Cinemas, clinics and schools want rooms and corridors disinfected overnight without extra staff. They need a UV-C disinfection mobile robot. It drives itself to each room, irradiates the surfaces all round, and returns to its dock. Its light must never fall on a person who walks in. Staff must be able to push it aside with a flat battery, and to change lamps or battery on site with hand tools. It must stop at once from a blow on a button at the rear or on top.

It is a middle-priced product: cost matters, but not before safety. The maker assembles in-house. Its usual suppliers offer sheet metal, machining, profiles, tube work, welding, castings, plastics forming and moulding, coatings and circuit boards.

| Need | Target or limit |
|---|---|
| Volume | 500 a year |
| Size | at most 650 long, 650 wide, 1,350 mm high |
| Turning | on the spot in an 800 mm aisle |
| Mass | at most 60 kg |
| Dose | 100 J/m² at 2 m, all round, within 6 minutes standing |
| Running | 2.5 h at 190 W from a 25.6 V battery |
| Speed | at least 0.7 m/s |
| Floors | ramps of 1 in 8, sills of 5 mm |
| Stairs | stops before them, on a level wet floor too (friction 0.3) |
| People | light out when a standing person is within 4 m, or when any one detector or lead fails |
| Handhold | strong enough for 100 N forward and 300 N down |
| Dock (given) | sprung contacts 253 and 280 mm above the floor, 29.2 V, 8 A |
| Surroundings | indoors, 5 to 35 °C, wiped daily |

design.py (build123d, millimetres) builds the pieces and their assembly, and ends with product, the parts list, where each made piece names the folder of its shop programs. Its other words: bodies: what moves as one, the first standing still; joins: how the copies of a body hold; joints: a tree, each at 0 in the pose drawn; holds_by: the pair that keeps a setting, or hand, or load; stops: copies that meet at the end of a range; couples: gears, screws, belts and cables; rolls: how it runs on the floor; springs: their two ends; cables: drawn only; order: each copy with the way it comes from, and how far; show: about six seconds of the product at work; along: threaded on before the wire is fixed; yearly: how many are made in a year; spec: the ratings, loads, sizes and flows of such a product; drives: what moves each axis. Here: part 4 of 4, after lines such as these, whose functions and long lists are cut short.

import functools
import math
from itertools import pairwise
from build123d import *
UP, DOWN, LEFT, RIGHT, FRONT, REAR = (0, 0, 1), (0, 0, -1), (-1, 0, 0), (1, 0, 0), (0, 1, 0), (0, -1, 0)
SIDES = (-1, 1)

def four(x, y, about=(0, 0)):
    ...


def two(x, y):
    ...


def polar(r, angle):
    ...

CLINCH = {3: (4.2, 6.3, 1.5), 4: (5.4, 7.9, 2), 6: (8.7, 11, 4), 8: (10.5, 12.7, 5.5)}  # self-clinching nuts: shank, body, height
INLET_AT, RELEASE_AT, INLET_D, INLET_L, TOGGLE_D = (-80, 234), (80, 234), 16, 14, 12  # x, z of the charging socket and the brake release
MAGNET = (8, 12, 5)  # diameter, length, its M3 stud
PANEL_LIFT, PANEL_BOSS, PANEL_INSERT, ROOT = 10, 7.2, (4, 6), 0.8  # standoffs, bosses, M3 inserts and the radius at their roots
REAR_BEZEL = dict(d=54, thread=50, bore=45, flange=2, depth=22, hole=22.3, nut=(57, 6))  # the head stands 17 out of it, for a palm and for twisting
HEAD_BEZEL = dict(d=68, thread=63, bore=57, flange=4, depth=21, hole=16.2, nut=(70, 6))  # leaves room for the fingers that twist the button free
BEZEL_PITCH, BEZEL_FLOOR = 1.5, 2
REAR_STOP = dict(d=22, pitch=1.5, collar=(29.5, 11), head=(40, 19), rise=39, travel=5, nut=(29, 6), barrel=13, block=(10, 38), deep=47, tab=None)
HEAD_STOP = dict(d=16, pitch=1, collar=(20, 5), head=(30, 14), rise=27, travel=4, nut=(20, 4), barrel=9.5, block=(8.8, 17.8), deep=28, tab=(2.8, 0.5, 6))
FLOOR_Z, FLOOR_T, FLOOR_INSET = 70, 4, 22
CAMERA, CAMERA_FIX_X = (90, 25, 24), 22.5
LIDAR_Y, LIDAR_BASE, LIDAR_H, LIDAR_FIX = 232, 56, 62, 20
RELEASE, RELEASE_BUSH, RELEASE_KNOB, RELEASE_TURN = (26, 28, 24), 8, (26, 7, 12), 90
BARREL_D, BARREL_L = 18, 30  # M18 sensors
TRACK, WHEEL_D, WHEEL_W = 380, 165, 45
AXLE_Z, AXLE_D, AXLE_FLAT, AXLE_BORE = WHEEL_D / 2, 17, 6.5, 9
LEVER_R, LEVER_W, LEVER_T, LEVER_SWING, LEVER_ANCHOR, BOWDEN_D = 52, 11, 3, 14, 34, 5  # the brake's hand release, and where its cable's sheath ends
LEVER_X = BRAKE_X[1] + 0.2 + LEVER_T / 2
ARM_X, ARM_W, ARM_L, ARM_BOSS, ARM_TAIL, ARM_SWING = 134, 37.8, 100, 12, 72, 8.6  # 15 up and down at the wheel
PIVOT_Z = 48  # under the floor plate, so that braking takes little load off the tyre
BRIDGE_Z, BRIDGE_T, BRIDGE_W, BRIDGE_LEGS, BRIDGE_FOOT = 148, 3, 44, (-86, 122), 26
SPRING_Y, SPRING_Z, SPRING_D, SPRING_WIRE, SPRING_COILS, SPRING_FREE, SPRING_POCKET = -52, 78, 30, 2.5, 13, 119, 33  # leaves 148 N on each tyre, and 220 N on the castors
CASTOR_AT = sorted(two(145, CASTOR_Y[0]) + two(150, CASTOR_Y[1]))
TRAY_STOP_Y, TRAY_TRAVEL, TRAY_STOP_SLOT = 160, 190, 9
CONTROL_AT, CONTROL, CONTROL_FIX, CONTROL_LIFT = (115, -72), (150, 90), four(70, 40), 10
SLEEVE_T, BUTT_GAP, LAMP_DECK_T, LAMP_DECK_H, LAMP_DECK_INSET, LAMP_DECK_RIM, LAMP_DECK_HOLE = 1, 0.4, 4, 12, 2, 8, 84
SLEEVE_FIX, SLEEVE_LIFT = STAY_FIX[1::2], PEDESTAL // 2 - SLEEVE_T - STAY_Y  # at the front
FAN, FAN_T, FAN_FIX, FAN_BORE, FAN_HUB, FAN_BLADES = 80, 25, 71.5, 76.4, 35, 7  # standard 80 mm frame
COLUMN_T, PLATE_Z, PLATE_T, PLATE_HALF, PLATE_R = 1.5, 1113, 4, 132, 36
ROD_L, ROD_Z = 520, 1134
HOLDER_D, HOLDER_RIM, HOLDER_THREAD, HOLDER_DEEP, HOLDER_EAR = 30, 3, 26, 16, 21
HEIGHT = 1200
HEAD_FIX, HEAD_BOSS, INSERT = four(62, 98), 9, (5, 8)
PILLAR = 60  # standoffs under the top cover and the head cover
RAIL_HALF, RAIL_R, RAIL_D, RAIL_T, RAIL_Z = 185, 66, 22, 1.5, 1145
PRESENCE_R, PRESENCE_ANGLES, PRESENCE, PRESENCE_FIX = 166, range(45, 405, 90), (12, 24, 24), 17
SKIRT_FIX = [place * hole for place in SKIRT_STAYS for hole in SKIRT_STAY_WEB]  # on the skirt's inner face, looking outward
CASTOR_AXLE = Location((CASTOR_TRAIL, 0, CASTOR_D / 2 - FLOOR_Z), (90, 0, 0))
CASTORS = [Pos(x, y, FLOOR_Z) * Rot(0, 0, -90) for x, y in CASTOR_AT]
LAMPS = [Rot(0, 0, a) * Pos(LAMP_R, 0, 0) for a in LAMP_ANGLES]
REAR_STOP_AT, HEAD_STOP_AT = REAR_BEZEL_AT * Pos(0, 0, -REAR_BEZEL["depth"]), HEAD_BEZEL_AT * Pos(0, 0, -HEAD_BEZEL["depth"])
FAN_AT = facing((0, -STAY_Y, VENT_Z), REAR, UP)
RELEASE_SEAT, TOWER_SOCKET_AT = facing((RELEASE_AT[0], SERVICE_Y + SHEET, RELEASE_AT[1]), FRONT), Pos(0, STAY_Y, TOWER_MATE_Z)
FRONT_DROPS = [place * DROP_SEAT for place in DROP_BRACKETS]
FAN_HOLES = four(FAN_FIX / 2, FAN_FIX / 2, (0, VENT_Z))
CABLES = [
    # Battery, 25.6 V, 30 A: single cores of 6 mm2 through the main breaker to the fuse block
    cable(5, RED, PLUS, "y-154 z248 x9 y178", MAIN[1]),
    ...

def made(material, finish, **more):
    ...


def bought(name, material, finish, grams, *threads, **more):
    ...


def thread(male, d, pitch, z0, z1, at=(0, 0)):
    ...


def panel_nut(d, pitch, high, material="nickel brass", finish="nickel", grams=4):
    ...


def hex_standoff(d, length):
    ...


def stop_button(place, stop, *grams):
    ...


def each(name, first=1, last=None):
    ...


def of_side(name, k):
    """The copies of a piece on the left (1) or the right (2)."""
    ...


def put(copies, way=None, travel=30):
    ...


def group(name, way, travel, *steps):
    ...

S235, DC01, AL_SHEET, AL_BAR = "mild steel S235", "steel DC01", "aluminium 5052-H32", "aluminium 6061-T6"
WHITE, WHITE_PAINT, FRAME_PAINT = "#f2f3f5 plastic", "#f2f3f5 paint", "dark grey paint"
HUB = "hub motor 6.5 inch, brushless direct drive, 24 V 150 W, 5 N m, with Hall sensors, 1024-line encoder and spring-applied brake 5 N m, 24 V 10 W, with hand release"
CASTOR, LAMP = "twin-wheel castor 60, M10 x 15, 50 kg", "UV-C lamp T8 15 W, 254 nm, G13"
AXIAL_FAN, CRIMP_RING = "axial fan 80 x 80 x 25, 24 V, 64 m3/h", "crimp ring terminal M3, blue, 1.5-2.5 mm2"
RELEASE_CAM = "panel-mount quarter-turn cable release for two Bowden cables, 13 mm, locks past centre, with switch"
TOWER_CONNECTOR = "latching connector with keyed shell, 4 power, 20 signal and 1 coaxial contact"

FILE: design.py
MADE = {
    "Floor plate": made(S235, FRAME_PAINT), "Post": made("aluminium 6063-T6", "aluminium"), "Upper deck": made(AL_SHEET, "aluminium"),
    "Swing arm": made(AL_BAR, "aluminium"), "Axle cap": made(AL_BAR, "aluminium"), "Pivot fork": made(AL_BAR, "aluminium"),
    "Spring": made("spring steel", "blackened steel"), "Spring bridge": made(S235, "zinc steel"), "Spring seat": made(AL_BAR, "aluminium"),
    "Battery tray": made(DC01, FRAME_PAINT), "Battery strap": made(DC01, FRAME_PAINT), "Tray button": made(AL_BAR, "aluminium"), "Shelf": made(DC01, "zinc steel"),
    "Front bracket": made(DC01, FRAME_PAINT), "Sensor bracket": made(DC01, FRAME_PAINT), "Rear bracket": made(DC01, "zinc steel"), "Service plate": made(DC01, "zinc steel"),
    "Control board": made("FR4", "green plastic"), "Skirt peg": made(AL_BAR, "aluminium"), "Skirt stay": made(DC01, "zinc steel"), "Skirt lug": made("ASA", WHITE),
    "Skirt": made("ASA", WHITE), "Front skirt": made("ASA", WHITE), "Top cover": made("ASA", WHITE), "Hatch": made("ASA", WHITE), "Charge panel": made("ASA", WHITE),
    "Left light guide": made("acrylic", "#4fc3ff plastic"), "Right light guide": made("acrylic", "#4fc3ff plastic"), "Contact strip": made("brass C260", "nickel"),
    "Rear bezel": made(AL_BAR, "aluminium"), "Head bezel": made(AL_BAR, "black anodised aluminium"),
    "Cheek": made("structural steel S355", "zinc steel"), "Stay plate": made(DC01, "zinc steel"), "Sleeve": made(DC01, WHITE_PAINT), "Sleeve locator": made("acetal (POM)", "white plastic"),
    "Lamp deck": made(AL_BAR, WHITE_PAINT), "Column flange": made(AL_BAR, "aluminium"), "Reflector": made("stainless steel 304", "polished stainless steel"),
    "Cage hoop": made(S235, WHITE_PAINT), "Cage post": made(S235, WHITE_PAINT), "Cage wire": made(S235, WHITE_PAINT),
    "Upper plate": made(AL_SHEET, WHITE_PAINT), "Hand rail": made("aluminium 6061-T4", WHITE_PAINT),
    "Head tray": made("ASA", WHITE), "Head cover": made("ASA", WHITE), "Glass tape": made("foam", "black foam"), "Head board": made("FR4", "green plastic"),
}

# Threads in metal go in with medium thread-locker, but for the nylon-insert nuts. The axle screws take 6 N m, the tie rod's lock nut 5 N m.
STANDARD = {
    "ISO4762 M4x8": ["Bridge screw", "Tray stop screw"], "ISO4762 M4x10": ["Button screw"], "ISO4762 M4x12": ["Cage foot screw", "Cage head screw", "Seat screw"], "ISO4762 M5x12": ["Fork screw"],
    "ISO4762 M6x20": ["Flange screw"], "ISO4762 M8x16": ["Tower bolt"], "ISO4762 M8x20": ["Post foot screw", "Post head screw"], "ISO4762 M8x30": ["Axle screw"],
    "ISO7380 M3x6": ["Camera screw", "Module screw", "Control screw", "Ballast screw", "Speaker screw", "Head board screw", "Panel screw", "Fuse block screw"],
    "ISO7380 M3x8": ["Holder screw"], "ISO7380 M3x10": ["Lidar screw"], "ISO7380 M3x12": ["Guide screw"],
    "ISO7380 M4x6": ["Front screw", "Tray screw"], "ISO7380 M4x8": ["Stay screw", "Sleeve screw", "Service screw"], "ISO7380 M4x10": ["Skirt stay screw", "Bracket screw"],
    "ISO7380 M4x12": ["Fan screw", "Socket screw", "Skirt screw"], "ISO7380 M4x16": ["Cover screw"], "ISO7380 M4x20": ["Head screw"], "ISO7380 M4x30": ["Peg screw"], "ISO7380 M6x10": ["Shelf screw"],
    "TAPPING 2.9x9.5": ["Display screw", "Head tray screw", "Presence screw"], "ISO4032 M3": ["Contact nut", "Terminal nut"], "ISO4032 M10": ["Castor nut", "Rod nut"],
    "ISO10511 M4": ["Strap nut", "Fan nut", "Socket nut"], "ISO7040 M10": ["Rod lock nut"], "ISO7089 M3": ["Contact washer"], "ISO7089 M10": ["Rod washer"],
    "CLINCH M3": ["Shelf nut", "Ballast nut", "Fuse block nut"], "CLINCH M4": ["Bracket nut", "Stay nut", "Tray stop nut", "Skirt nut"], "CLINCH M6": ["Flange nut"],
    "STUD M3x12": ["Contact stud"], "STUD M4x10": ["Strap stud"], "STANDOFF M3x22": ["Head standoff"], "INSERT M3x6": ["Panel insert"], "INSERT M4x8": ["Insert", "Lug insert"],
    "ISO2338 4x10": ["Fork dowel"], f"ROD M10x{ROD_L}": ["Tie rod"], "FOOT 20x8": ["Droop buffer"], "FOOT 20x10": ["Bump buffer"],
}
PAINTED = {"Skirt screw": {"finish": WHITE_PAINT}}

UNITS = {
    "Hub axle": bought(HUB, "steel", "steel", 155), "Hub stator": bought(HUB, "electrical steel", "blackened steel", 720), "Hub winding": bought(HUB, "copper", "copper", 330),
    "Hub encoder": bought(HUB, "FR4", "green plastic", 12), "Hub bearing inner ring": bought(HUB, "bearing steel", "steel", 14),
    "Hub bearing outer ring": bought(HUB, "bearing steel", "steel", 26), "Hub magnets": bought(HUB, "neodymium", "nickel", 150), "Hub yoke": bought(HUB, "mild steel", "steel", 275),
    "Hub shell": bought(HUB, "aluminium", "aluminium", 360), "Hub cover": bought(HUB, "aluminium", "aluminium", 115), "Tyre": bought(HUB, "rubber", "black rubber", 480),
    "Hub brake": bought(HUB, "steel", "zinc steel", 520), "Hub brake disc": bought(HUB, "aluminium with friction linings", "dark grey plastic", 32),
    "Hub brake lever": bought(HUB, "steel", "zinc steel", 40),
    "Castor stem": bought(CASTOR, "zinc steel", "zinc steel", 25, thread(True, 10, 1.5, 0, 15)),
    "Castor hood": bought(CASTOR, "pa6", "black plastic", 40), **{f"Castor {hand} wheel": bought(CASTOR, "pa6", "black plastic", 28) for hand in ("left", "right")},
    "Pivot screw": bought("shoulder screw 10 x 50, M8, ISO 7379, 12.9", "alloy steel 12.9", "blackened steel", 45, thread(True, 8, 1.25, -2.8, -13)),
    "Pivot bush": bought("flanged plain bush 10 x 12 x 10, flange 18, plastic, bore E10 once pressed in", "filled pa6 with solid lubricant", "dark grey plastic", 0.7),
    "Battery": bought("LiFePO4 battery pack 25.6 V 24 Ah with BMS: protection, thermistor and coulomb counter, RS-485", "lithium cells in a case", "#24508c plastic", 6000),
    "Strap pad": bought("self-adhesive foam pad 50 x 200 x 6", "foam", "black foam", 6),
    "Main breaker": bought("toggle circuit breaker, main switch and fuse, 30 A 32 V DC", "pa6", "black plastic", 45, thread(True, TOGGLE_D, 1, 0, -11)),
    "Brake release": bought(RELEASE_CAM, "die-cast zinc", "zinc steel", 70, thread(True, TOGGLE_D, 1, 0, -RELEASE_BUSH)),
    "Release knob": bought(RELEASE_CAM, "pa6 on a steel shaft", "red plastic", 10),
    "Tower socket": bought(TOWER_CONNECTOR, "pbt", "black plastic", 40), "Tower plug": bought(TOWER_CONNECTOR, "pbt", "grey plastic", 40),
    "Charging socket": bought("keyed 3-pole panel socket M16 with shrouded contacts, 10 A", "nickel brass", "nickel", 14, thread(True, INLET_D, 1, 0, -INLET_L)),
    "Charging socket nut": panel_nut(INLET_D, 1, 3, grams=3), "Breaker nut": panel_nut(TOGGLE_D, 1, 2.5, grams=1.5), "Sensor nut": panel_nut(BARREL_D, 1, 4, grams=8),
    "Terminal ring": bought(CRIMP_RING, "copper, tinned", "tin", 0.6), "Terminal sleeve": bought(CRIMP_RING, "pvc", "blue plastic", 0.1),
    "Magnet": bought("neodymium pot magnet 8 x 12 with M3 stud, 12 N", "neodymium in steel", "nickel", 4.8, thread(True, 3, 0.5, 0, -MAGNET[2])),
    "Holder nut": panel_nut(HOLDER_THREAD, 1.5, 5, "pbt", "white plastic", 2),
    "Sonar": bought("ultrasonic sensor M18, RS-485, 24 V 0.4 W", "pbt", "black plastic", 25, thread(True, BARREL_D, 1, 0, -BARREL_L)),
    "Drop sensor": bought("infrared time-of-flight drop sensor M18, 1 m, 24 V 0.4 W, contact closed while it sees the floor, 10 ms", "pbt", "black plastic", 22,
                          thread(True, BARREL_D, 1, 0, -BARREL_L)),
    "Depth camera": bought("stereo depth camera, USB 5 V 2.5 W", "aluminium", "black plastic", 75, *[thread(False, 3, 0.5, 0, 6, p) for p in two(CAMERA_FIX_X, 0)]),
    "Lidar": bought("single-plane lidar 905 nm, 20 m, 12 V 3 W", "aluminium and pc", "black plastic", 190, *[thread(False, 3, 0.5, 0, -7, p) for p in four(LIDAR_FIX, LIDAR_FIX)]),
    "Bumper": bought("self-adhesive hollow safety edge 28 x 45, trips at 4, overtravel 28, with 8.2 kohm end resistor and tapered ends", "rubber", "black rubber", 340),
    "Dock receiver": bought("self-adhesive infrared docking receiver, 5 V", "pc", "black plastic", 9),
    "Computer": bought("fanless navigation computer with gyro and Wi-Fi, 12 V 20 W", "aluminium", "dark grey paint", 800),
    "Motor driver": bought("dual brushless servo driver, CAN, 24 V, 2 x 15 A, 30 A peak, with torque-off and direction limit inputs and brake terminals", "aluminium", "black paint", 450),
    "Converter": bought("DC-DC converter 24 V to 12 V 5 A", "aluminium", "aluminium", 180),
    "Fuse block": bought("panel-mount blade fuse block with negative bus, 32 V, fuses 20, 10, 10, 10, 5 and 5 A", "pbt", "black plastic", 140),
    "Relay": bought("power relay 24 V coil, 40 A, with socket", "pbt", "black plastic", 45),
    "Slot nut": bought("T-slot nut, slot 8, M6, with sprung ball", "zinc steel", "zinc steel", 9, thread(False, 6, 1, 1.5, -6)),
    "Grommet": bought("rubber grommet for a 20 mm hole, 20 x 15, 2 mm panel", "rubber", "black rubber", 2, flexible=True),
    "Deck nut": bought("self-clinching nut M8", "zinc steel", "zinc steel", 3.5, thread(False, 8, 1.25, CLINCH[8][2], -0.9)),
    "Cable bush": bought("push-in silicone cable bush for a 22 mm hole, bore 18", "silicone", "white rubber", 2.5),
    "Control standoff": hex_standoff(3, CONTROL_LIFT), "Panel standoff": hex_standoff(3, PANEL_LIFT),
    "Pillar": hex_standoff(4, PILLAR), "Sleeve standoff": hex_standoff(4, SLEEVE_LIFT),
    "Light tape": bought("COB LED tape 6 mm, blue, 24 V 3 W", "polyimide", "#2a8cff plastic", 8),

    "Fan frame": bought(AXIAL_FAN, "pbt, glass-filled", "black plastic", 44), "Fan rotor": bought(AXIAL_FAN, "pbt, glass-filled", "dark grey plastic", 30),
    "Fan leads": bought(AXIAL_FAN, "copper wire in pvc", "red and black plastic", 0.2),
    "Dust screen": bought("filter mat 80 x 80 x 4 on a wire mesh, with an adhesive rim", "foam", "black foam", 2),
    "Ballast": bought("electronic ballast 24 V DC for one 15 W lamp, with enable input", "aluminium", "aluminium", 150),
    "Lamp tube": bought(LAMP, "quartz glass", "clear", 62), "Lamp cap": bought(LAMP, "aluminium", "#6f6d68 paint", 7),
    "Lower holder": bought("G13 lamp holder with a keyed M26 barrel", "ceramic", "#77756f plastic", 18, thread(True, HOLDER_THREAD, 1.5, -LAMP_DECK_T, -HOLDER_DEEP)),
    "Upper holder": bought("G13 lamp holder, sprung, with screw flange", "ceramic in a steel shell", "stainless steel", 40),
    "Glass": bought("toughened black glass 266 x 266 x 3, cut to outline", "glass", "#17181b plastic", 400),
    "Display": bought("7 inch touch display 1024 x 600 with ARM board, 12 V 5 W", "glass and steel", "#6f8199 plastic", 340),
    "Speaker": bought("loudspeaker 40 x 18, 8 ohm, 3 W, two-hole flange", "zinc steel", "black paint", 44),
    "Presence sensor": bought("thermal-array person detector, 5 m, 110 degrees, 5 V 0.4 W, contact closed while sound and clear, with 1 kohm in series", "abs", WHITE, 12),
    "Aerial": bought("Wi-Fi stub aerial with M6 stud", "abs", "black plastic", 10, thread(True, 6, 1, 0, -PLATE_T - 2)),
    **stop_button("Rear", REAR_STOP, 14, 14, 4, 28), **stop_button("Head", HEAD_STOP, 5, 6, 1.5, 5),
}
for name, cup in (("Rear bezel", REAR_BEZEL), ("Head bezel", HEAD_BEZEL)):
    MADE[name]["threads"] = [thread(True, cup["thread"], BEZEL_PITCH, -cup["flange"] - 2.5, -cup["depth"] - BEZEL_FLOOR)]
    UNITS[f"{name} nut"] = panel_nut(cup["thread"], BEZEL_PITCH, cup["nut"][1], "pa6", "grey plastic", 7)

HAND = {1: "left", 2: "right"}
GUIDE = {k: f"{hand.capitalize()} light guide-1" for k, hand in HAND.items()}
RINGS = {k: [2 * k - 1, 2 * k] for k in HAND}
STATOR = {k: [f"Hub {p}-{k}" for p in ("axle", "stator", "winding", "encoder", "brake")] + [f"Hub bearing inner ring-{n}" for n in RINGS[k]] for k in HAND}
LEVER = {k: f"Hub brake lever-{k}" for k in HAND}
ROTOR = {k: [f"Hub {p}-{k}" for p in ("shell", "cover", "yoke", "magnets", "brake disc")] + [f"Tyre-{k}"] + [f"Hub bearing outer ring-{n}" for n in RINGS[k]] for k in HAND}
CASTOR_NUMBERS = range(1, len(CASTORS) + 1)
ROLLERS = [(n, hand) for n in CASTOR_NUMBERS for hand in HAND.values()]
UPRIGHTS = each("Cage post") + each("Cage wire")


def wheel_steps(k):
    out = LEFT if k == 1 else RIGHT
    bushes = of_side("Pivot bush", k)
    return [
        *group(f"{HAND[k]} fork", DOWN, 20, put(f"Pivot fork-{k}"), put(of_side("Fork dowel", k), UP, 15)), put(of_side("Fork screw", k), UP),
        *group(f"{HAND[k]} drive", DOWN, 130, put(f"Swing arm-{k}"), put(bushes[0], LEFT, 15), put(bushes[1], RIGHT, 15), put([*STATOR[k], *ROTOR[k], LEVER[k]], out, 50)),
        put(f"Pivot screw-{k}", out, 70), put(f"Axle cap-{k}", UP), put(of_side("Axle screw", k), UP, 35), put(f"Spring-{k}", UP, 40),
        *group(f"{HAND[k]} bridge", UP, 70, put(f"Spring bridge-{k}"), put(f"Spring seat-{k}", DOWN), put(f"Seat screw-{k}", UP)),
        put(of_side("Bridge screw", k), UP)]


def stay_steps(k):
    nuts = of_side("Skirt nut", k)
    return group(f"{HAND[k]} skirt stay", LEFT if k == 1 else RIGHT, 50, put(f"Skirt stay-{k}"), put(nuts[:2], UP, 10), put(nuts[2], DOWN, 10))


def stop_steps(place, out):
    back = tuple(-v for v in out)
    return [put(f"{place} bezel-1", out, 50), put(f"{place} bezel nut-1", back, 45), put([f"{place} stop body-1", f"{place} stop head-1"], out, 60),
            put(f"{place} stop nut-1", back), put(f"{place} stop contacts-1", back)]


def cheek_steps(k):
    out, inward = (LEFT, RIGHT) if k == 1 else (RIGHT, LEFT)
    nuts = [[f"Stay nut-{n + 2 * k}" for n in first] for first in ((-1, 0), (3, 4))]
    return [put(f"Cheek-{k}"), put(nuts[0], FRONT, 10), put(nuts[1], REAR, 10), put(each("Flange nut", 2 * k - 1, 2 * k), DOWN, 10),
            put(of_side("Ballast nut", k), inward, 10), put(f"Grommet-{k + 2}", out, 10), put(of_side("Ballast", k), out), put(of_side("Ballast screw", k), out)]


ORDER = [
    put("Floor plate-1"),
    *[put([f"Castor stem-{n}", f"Castor hood-{n}", f"Castor left wheel-{n}", f"Castor right wheel-{n}"], DOWN) for n in CASTOR_NUMBERS], put(each("Castor nut"), UP),
    put(each("Droop buffer"), UP), put(each("Bump buffer"), DOWN), *wheel_steps(1), *wheel_steps(2),
    put(each("Skirt peg"), DOWN), put(each("Peg screw"), DOWN, 40),
    put("Front bracket-1", UP), put(each("Sensor bracket"), UP), put(each("Front screw"), UP), put("Main breaker-1", REAR, 40), put("Breaker nut-1", FRONT),
    *[step for k, place in enumerate(FRONT_DROPS, 1) for look in [Plane(place).z_dir] for step in (put(f"Drop sensor-{k}", look, 40), put(f"Sensor nut-{k + 4}", -look, 40))],
    put(each("Drop sensor", 3), DOWN, 40), put(each("Sensor nut", 7), UP, 40),
    put(each("Sonar"), FRONT, 40), put(each("Sensor nut", 1, 4), REAR, 40), put("Depth camera-1", FRONT), put(each("Camera screw"), REAR),
    put(each("Tray button"), UP), put(each("Button screw"), UP),
    put(each("Post"), UP), put(each("Post foot screw"), DOWN), put(each("Slot nut"), UP, 80),
    *group("shelf", UP, 90, put("Shelf-1"), put(each("Shelf nut"), DOWN, 10), put(each("Grommet", 1, 2), UP, 10)), put(each("Shelf screw", 1, 2), FRONT), put(each("Shelf screw", 3), REAR),
    put(["Computer-1", "Motor driver-1", "Converter-1", *each("Relay")], UP, 90), put(each("Module screw"), UP, 50),
    put(each("Control standoff"), UP), put("Control board-1", UP, 80), put(each("Control screw"), UP),
    {"group": "service plate", "steps": [put("Service plate-1"), put(each("Bracket nut"), FRONT, 10), put(each("Fuse block nut"), REAR, 10), put(each("Grommet", 5), REAR, 10)]},
    *group("deck", UP, 110, put("Upper deck-1"), put(each("Deck nut"), DOWN, 10), put("Lidar-1", DOWN), put(each("Lidar screw"), UP),
           put("@service plate", DOWN), put(each("Service screw"), DOWN), put("Fuse block-1", FRONT), put(each("Fuse block screw"), FRONT),
           put("Charging socket-1", REAR), put("Charging socket nut-1", FRONT), put("Brake release-1", FRONT, 40), put("Breaker nut-2", REAR), put("Release knob-1", REAR, 40)),
    put(each("Post head screw"), UP), *stay_steps(1), *stay_steps(2), put(each("Skirt stay screw", 1, 4), DOWN), put(each("Skirt stay screw", 5), UP),
    {"group": "strap", "steps": [put("Battery strap-1"), put("Strap pad-1", DOWN)]},
    {"group": "battery drawer", "steps": [put("Battery tray-1"), put(each("Strap stud"), DOWN, 15), put("Tray stop nut-1", UP, 10), put("Tray stop screw-1", DOWN),
                                          put("Battery-1", UP), put("@strap", UP, 140), put(each("Strap nut"), UP)]},
    {"put": ["@battery drawer"], "path": [[0, -TRAY_TRAVEL, 0], [0, 0, 4.5], [0, -260, 0]]}, *[{"put": [c], "path": [[0, 0, 60], [0, -150, 0]]} for c in each("Tray screw")],
    {"group": "hatch", "steps": [put("Hatch-1"), put(of_side("Panel insert", 1), FRONT, 10), put(each("Panel standoff"), FRONT, 10), *stop_steps("Rear", REAR)]},
    *[{"group": f"contact {k}", "steps": [put(f"Contact strip-{k}"), put(of_side("Contact stud", k), REAR, 15)]} for k in (1, 2)],
    {"group": "charge panel", "steps": [put("Charge panel-1"), put(of_side("Panel insert", 2), FRONT, 10), put(each("Magnet"), FRONT, 10),
                                        put("@contact 1", REAR, 15), put("@contact 2", REAR, 15), put(each("Contact washer"), FRONT, 15),
                                        put(each("Contact nut"), FRONT, 15), *[put([f"Terminal ring-{k}", f"Terminal sleeve-{k}"], FRONT, 15) for k in (1, 2)],
                                        put(each("Terminal nut"), FRONT, 15), put("Dock receiver-1", FRONT, 15)]},
    *group("rear", REAR, 110, put("Rear bracket-1"), put("@hatch", REAR, 90), put(each("Panel screw"), FRONT)),
    put(each("Bracket screw"), REAR, 40), put("@charge panel", REAR, 40),
    *[step for k, way in ((1, (1, 0.4, 0)), (2, (-1, 0.4, 0))) for step in group(f"{HAND[k]} light", UP, 20, put(GUIDE[k]), put(f"Light tape-{k}", way, 20))],
    put(each("Guide screw"), UP), put(each("Pillar", 1, 4), UP), put("Top cover-1", UP, 70), put(each("Sleeve locator"), UP), put(each("Cover screw"), UP),
    *[{"group": f"{HAND[k]} cheek", "steps": cheek_steps(k)} for k in HAND],
    *group("pedestal frame", UP, 80, put("Stay plate-1"), put(["Fan frame-1", "Fan rotor-1", "Fan leads-1"], REAR), put(each("Fan screw"), FRONT),
           *[{"put": [c], "path": [[0, -7, 0], [x / 2, 0, 0]]} for c, (x, _) in zip(each("Fan nut"), FAN_HOLES)], put("Dust screen-1", REAR),
           put("@left cheek", FRONT), put("@right cheek", FRONT),
           *group("front stay", FRONT, 30, put("Stay plate-2"), put("Tower socket-1", FRONT), put(each("Socket screw"), FRONT), put(each("Socket nut"), REAR)),
           put(each("Stay screw", 1, 4), REAR), put(each("Stay screw", 5), FRONT), put(each("Sleeve standoff"), FRONT)),
    put(each("Tower bolt"), UP), {"put": ["Tower plug-1"], "path": [[0, 0, -15], [0, 60, 0]]},
    {"group": "cage", "steps": [put("Cage hoop-1"), put(UPRIGHTS, UP, 20), put("Cage hoop-2", UP, 340), put("Cage hoop-3", UP, 170)]},
    *group("lamp deck", UP, 30, put("Lamp deck-1"), put(each("Lower holder"), UP), put(each("Holder nut"), DOWN), put("@cage", UP), put(each("Cage foot screw"), DOWN)),
    *group("tie rod", UP, 510, put("Tie rod-1"), put("Rod nut-2", DOWN, 40), put("Column flange-1", DOWN), put("Rod nut-1", DOWN), put(each("Cable bush", 1, 4), UP)),
    put(each("Flange screw", 1, 4), UP), put("Sleeve-1", UP, 790), put(each("Sleeve screw"), FRONT), put("Reflector-1", UP, 520),
    *group("upper plate", UP, 50, put("Upper plate-1"), put("Hand rail-1", UP, 60), put(each("Flange nut", 5), UP, 10), put(each("Head standoff"), DOWN),
           put("Column flange-2", DOWN), put(each("Flange screw", 5), DOWN), put(each("Cable bush", 5), UP), put("Speaker-1", REAR, 22), put(each("Speaker screw"), REAR, 10),
           put("Head tray-1", DOWN), put(each("Head tray screw"), UP)),
    put("Rod washer-1", UP), put("Rod lock nut-1", UP), put(each("Cage head screw"), UP),
    *[put([f"Lamp tube-{n}", *each("Lamp cap", 2 * n - 1, 2 * n)], UP, 570) for n in range(1, len(LAMPS) + 1)],
    put(each("Upper holder"), UP, 130), put(each("Holder screw"), UP), put("Aerial-1", UP),
    put("Head board-1", UP), put(each("Head board screw"), UP),
    *group("head cover", UP, 90, put("Head cover-1"), put(each("Insert"), DOWN, 15), put("Display-1", DOWN, 90), put(each("Display screw"), DOWN),
           *[{"put": [c], "path": [[*polar(-14, a), 0], [0, 0, -80]]} for c, a in zip(each("Presence sensor"), PRESENCE_ANGLES)], put(each("Presence screw"), DOWN),
           *stop_steps("Head", UP), put(each("Pillar", 5), DOWN), put("Glass tape-1", UP, 10), put("Glass-1", UP, 10)),
    *[{"put": [c], "path": [[0, 0, -30], [1.6 * x, y, 0]]} for c, (x, y) in zip(each("Head screw"), HEAD_FIX)],
    *group("rear shell", REAR, 440, put("Skirt-1"), *[put(c, -Plane(place).z_dir, 15) for name in ("Skirt lug", "Lug insert") for c, place in zip(each(name), SKIRT_FIX)]),
    *group("front shell", FRONT, 200, put("Front skirt-1"), put("Bumper-1", FRONT, 170)),
    *[put(c, Plane(place).z_dir) for c, place in zip(each("Skirt screw"), SKIRT_FIX)],
]

product = {
    "name": "UV-C disinfection robot",
    "yearly": 500,
    "pieces": {**{name: {"folder": name.lower().replace(" ", "_"), **piece} for name, piece in MADE.items()},
               **{name: {"bought": size, **PAINTED.get(name, {})} for size, names in STANDARD.items() for name in names}, **UNITS},
    "bodies": {
        "frame": ["Floor plate-1"],
        **{f"{HAND[k]} arm": [f"Swing arm-{k}", f"Axle cap-{k}", *of_side("Axle screw", k), *of_side("Pivot bush", k), *STATOR[k]] for k in HAND},
        **{f"{HAND[k]} hub": ROTOR[k] for k in HAND}, **{f"{HAND[k]} brake lever": [LEVER[k]] for k in HAND}, "knob": ["Release knob-1"],
        **{f"hood {n}": [f"Castor hood-{n}"] for n in CASTOR_NUMBERS},
        **{f"{hand} roller {n}": [f"Castor {hand} wheel-{n}"] for n, hand in ROLLERS},
        "fan rotor": ["Fan rotor-1"], "rear mushroom": ["Rear stop head-1"], "head mushroom": ["Head stop head-1"],
    },
    "joins": [
        *[[c, f"{host}-{k}", "press"] for name, host in (("Fork dowel", "Pivot fork"), ("Pivot bush", "Swing arm"), ("Cable bush", "Column flange")) for k in HAND for c in of_side(name, k)],
        *[[c, f"{host}-{k}", "press"] for name, host in (("Contact stud", "Contact strip"), ("Ballast nut", "Cheek"), ("Skirt nut", "Skirt stay")) for k in HAND for c in of_side(name, k)],
        *[[c, f"{host}-1", "press"] for name, host in (("Deck nut", "Upper deck"), ("Shelf nut", "Shelf"), ("Strap stud", "Battery tray")) for c in each(name)],
        *[[c, "Service plate-1", "press"] for c in each("Bracket nut") + each("Fuse block nut")], ["Tray stop nut-1", "Battery tray-1", "press"],
        *[[c, f"Cheek-{n // 2 % 2 + 1}", "press"] for n, c in enumerate(each("Stay nut") + each("Flange nut", 1, 4))],
        *[[c, "Upper plate-1", "press"] for c in each("Flange nut", 5) + each("Head standoff")],
        *[[c, "Head cover-1", "press"] for c in each("Insert")], *[[c, lug, "press"] for c, lug in zip(each("Lug insert"), each("Skirt lug"))],
        *[[c, host, "press"] for k, host in zip(HAND, ("Hatch-1", "Charge panel-1")) for c in of_side("Panel insert", k)],
        *[[hoop, c, "weld"] for hoop in each("Cage hoop") for c in UPRIGHTS],  # resistance-welded at the crossings
        ["Hand rail-1", "Upper plate-1", "weld"],  # TIG, at the eight struts
        *[[c, "Service plate-1", "magnet"] for c in each("Magnet")],
        *[[f"Light tape-{k}", GUIDE[k], "glue"] for k in HAND],  # with its lit face to the guide, by clear transfer tape
        *[[c, "Skirt-1", "glue"] for c in each("Skirt lug")],  # by methacrylate, in a jig
        # The rest come with their adhesive
        *[[c, "Floor plate-1", "glue"] for c in each("Droop buffer") + each("Bump buffer")],
        ["Strap pad-1", "Battery strap-1", "glue"], ["Bumper-1", "Front skirt-1", "glue"], ["Dock receiver-1", "Charge panel-1", "glue"],
        ["Dust screen-1", "Fan frame-1", "glue"], ["Glass tape-1", "Head cover-1", "glue"], ["Glass-1", "Glass tape-1", "glue"],
    ],
    "joints": [
        *[{"name": f"{HAND[k]} suspension", "type": "hinge", "on": "frame", "moves": f"{HAND[k]} arm", "at": [s * ARM_X, ARM_L, PIVOT_Z], "axis": LEFT,
           "range": [-ARM_SWING, ARM_SWING]} for k, s in zip(HAND, SIDES)],
        *[{"name": f"{HAND[k]} wheel", "type": "hinge", "on": f"{HAND[k]} arm", "moves": f"{HAND[k]} hub", "at": [s * TRACK / 2, 0, AXLE_Z], "axis": LEFT} for k, s in zip(HAND, SIDES)],
        *[{"name": f"{HAND[k]} brake lever", "type": "hinge", "on": f"{HAND[k]} arm", "moves": f"{HAND[k]} brake lever", "at": [s * (TRACK / 2 + LEVER_X), 0, AXLE_Z], "axis": RIGHT,
           "range": [0, LEVER_SWING]} for k, s in zip(HAND, SIDES)],
        {"name": "brake release", "type": "hinge", "on": "frame", "moves": "knob", "at": RELEASE_SEAT.position, "axis": FRONT, "range": [0, RELEASE_TURN],
         "holds_by": ["Release knob-1", "Brake release-1"]},
        *[{"name": f"swivel {n}", "type": "hinge", "on": "frame", "moves": f"hood {n}", "at": [*at, FLOOR_Z - 10], "axis": UP} for n, at in zip(CASTOR_NUMBERS, CASTOR_AT)],
        *[{"name": f"castor {n} {hand}", "type": "hinge", "on": f"hood {n}", "moves": f"{hand} roller {n}", "at": (CASTORS[n - 1] * CASTOR_AXLE).position, "axis": LEFT}
          for n, hand in ROLLERS],
        {"name": "fan", "type": "hinge", "on": "frame", "moves": "fan rotor", "at": (FAN_AT * Pos(0, 0, FAN_T / 2)).position, "axis": FRONT},
        {"name": "rear stop", "type": "slide", "on": "frame", "moves": "rear mushroom", "at": REAR_STOP_AT.position, "axis": FRONT, "range": [0, REAR_STOP["travel"]],
         "holds_by": ["Rear stop head-1", "Rear stop body-1"]},
        {"name": "head stop", "type": "slide", "on": "frame", "moves": "head mushroom", "at": HEAD_STOP_AT.position, "axis": DOWN, "range": [0, HEAD_STOP["travel"]],
         "holds_by": ["Head stop head-1", "Head stop body-1"]},
    ],
    "couples": [{"follows": f"{HAND[k]} brake lever", "drive": "brake release", "ratio": LEVER_SWING / RELEASE_TURN, "cable": True} for k in HAND],
    "stops": [{"joint": f"{HAND[k]} suspension", "at": s * ARM_SWING, "between": [f"{piece}-{k}", f"{pad} buffer-{k}"]}
              for k in HAND for s, piece, pad in zip(SIDES, ("Axle cap", "Swing arm"), ("Droop", "Bump"))],
    "springs": [{"copy": f"Spring-{k}", "from": ["frame", [s * ARM_X, SPRING_Y, BRIDGE_Z]], "to": [f"{HAND[k]} arm", [s * ARM_X, SPRING_Y, SPRING_Z]]} for k, s in zip(HAND, SIDES)],
    # The driver ramps at 0.5 m/s2; it keeps to 0.2 m/s backward, and where lidar or sonar see something near.
    "drives": [{"joint": f"{HAND[k]} wheel", "by": [f"Hub stator-{k}", f"Hub magnets-{k}"], "rated": 5, "peak": 10, "speed": 560, "brake": True} for k in HAND],
    "rolls": {"along": FRONT, "wheels": [*[[f"{HAND[k]} wheel", f"Tyre-{k}"] for k in HAND], *[[f"castor {n} {hand}", f"Castor {hand} wheel-{n}"] for n, hand in ROLLERS]]},
    # Rails, all from the battery (25.6 V, 30 A breaker, cables 1-3) through the fuse block:
    #   drive, 25.6 V 20 A (4, 5): drive relay, servo driver; phases, Hall sensors, encoder and brake of the left hub by 6, of the right by 7
    #   lamps, 25.6 V 10 A (8-15): lamp relay, six ballasts; lamp leads 16-27
    #   charge, 29.2 V 10 A: from the dock's contacts through the charge relay (28-30), or straight from the charging socket (31)
    #   computer, 12 V 5 A (34, 35): from the converter; lidar 36, camera 37, display data 38, 39, aerial 40, 41, control board 42
    #   control, 25.6 V 5 A (43): the board's outputs drive the relay coils 44-46, the ballasts' enable line (45, 9-15), fan 47, 48, light tapes 49, 50,
    #     and by 51 the servo driver's CAN, its torque-off and direction limit inputs and its brake terminals (2 x 0.4 A);
    #     it precharges and reads back both rails by 44 and 45, and reads the dock's contact by 46, which also wakes it when the battery has cut off;
    #     its inputs read the charger's plug 32, the BMS 33, safety edge 52, dock receiver 53, rear drop sensors 54, 55, front ones and sonars 56-61
    #   stop buttons (65; 68, 69): either channel alone takes the torque off, lets the brakes close and puts the lamps out
    #   brake release: Bowden cables 62, 63, switch 64
    #   head, 12 V 1 A and 5 V 1 A (66, 67): from the head board's converters; presence sensors 70-73, each on its own switch, loudspeaker 74, display 75
    # All that runs from base to tower passes the tower's connector.
    # The safety edge and the drop sensors stop it without the processor, and then let it drive only the other way.
    # It breaks off its run and docks when the BMS counts 20 % left, and reports a docking that brings no current.
    # After a stop or a person, drive and lamps stay off until they are started again at the screen.
    # Each relay switches the plus core, and the return core is spliced past it in its socket
    "cables": CABLES,
    "order": ORDER,
    "show": [{"move": {"roll": 400}, "seconds": 1.2}, {"light": True, "seconds": 0.4}, {"move": {"roll": 1000, "fan": 1440}, "seconds": 1.8, "steady": True},
             {"move": {"left suspension": 8, "right suspension": 8}, "seconds": 0.3}, {"move": {"left suspension": 0, "right suspension": 0}, "seconds": 0.3},
             {"move": {"roll": 950, **{f"swivel {n}": 180 for n in CASTOR_NUMBERS}}, "seconds": 0.6}, {"move": {"roll": 400, "fan": 2880}, "seconds": 1.9},
             {"move": {"head stop": HEAD_STOP["travel"]}, "seconds": 0.3}, {"light": False, "seconds": 0.3}, {"move": {"brake release": RELEASE_TURN}, "seconds": 0.3}],
    "spec": {"size": [None, None, HEIGHT - HEAD_BEZEL["depth"] + HEAD_STOP["rise"]], "volts": 25.6, "watts": 190, "run_hours": 2.5,
             "grams": 47000,
             "loads": [{"on": "Hand rail-1", "newtons": 100, "way": FRONT, "at": [0, -RAIL_HALF, RAIL_Z]},  # more than tips it
                       {"on": "Hand rail-1", "newtons": 300, "way": DOWN, "at": [RAIL_HALF, 0, RAIL_Z]}]},
}
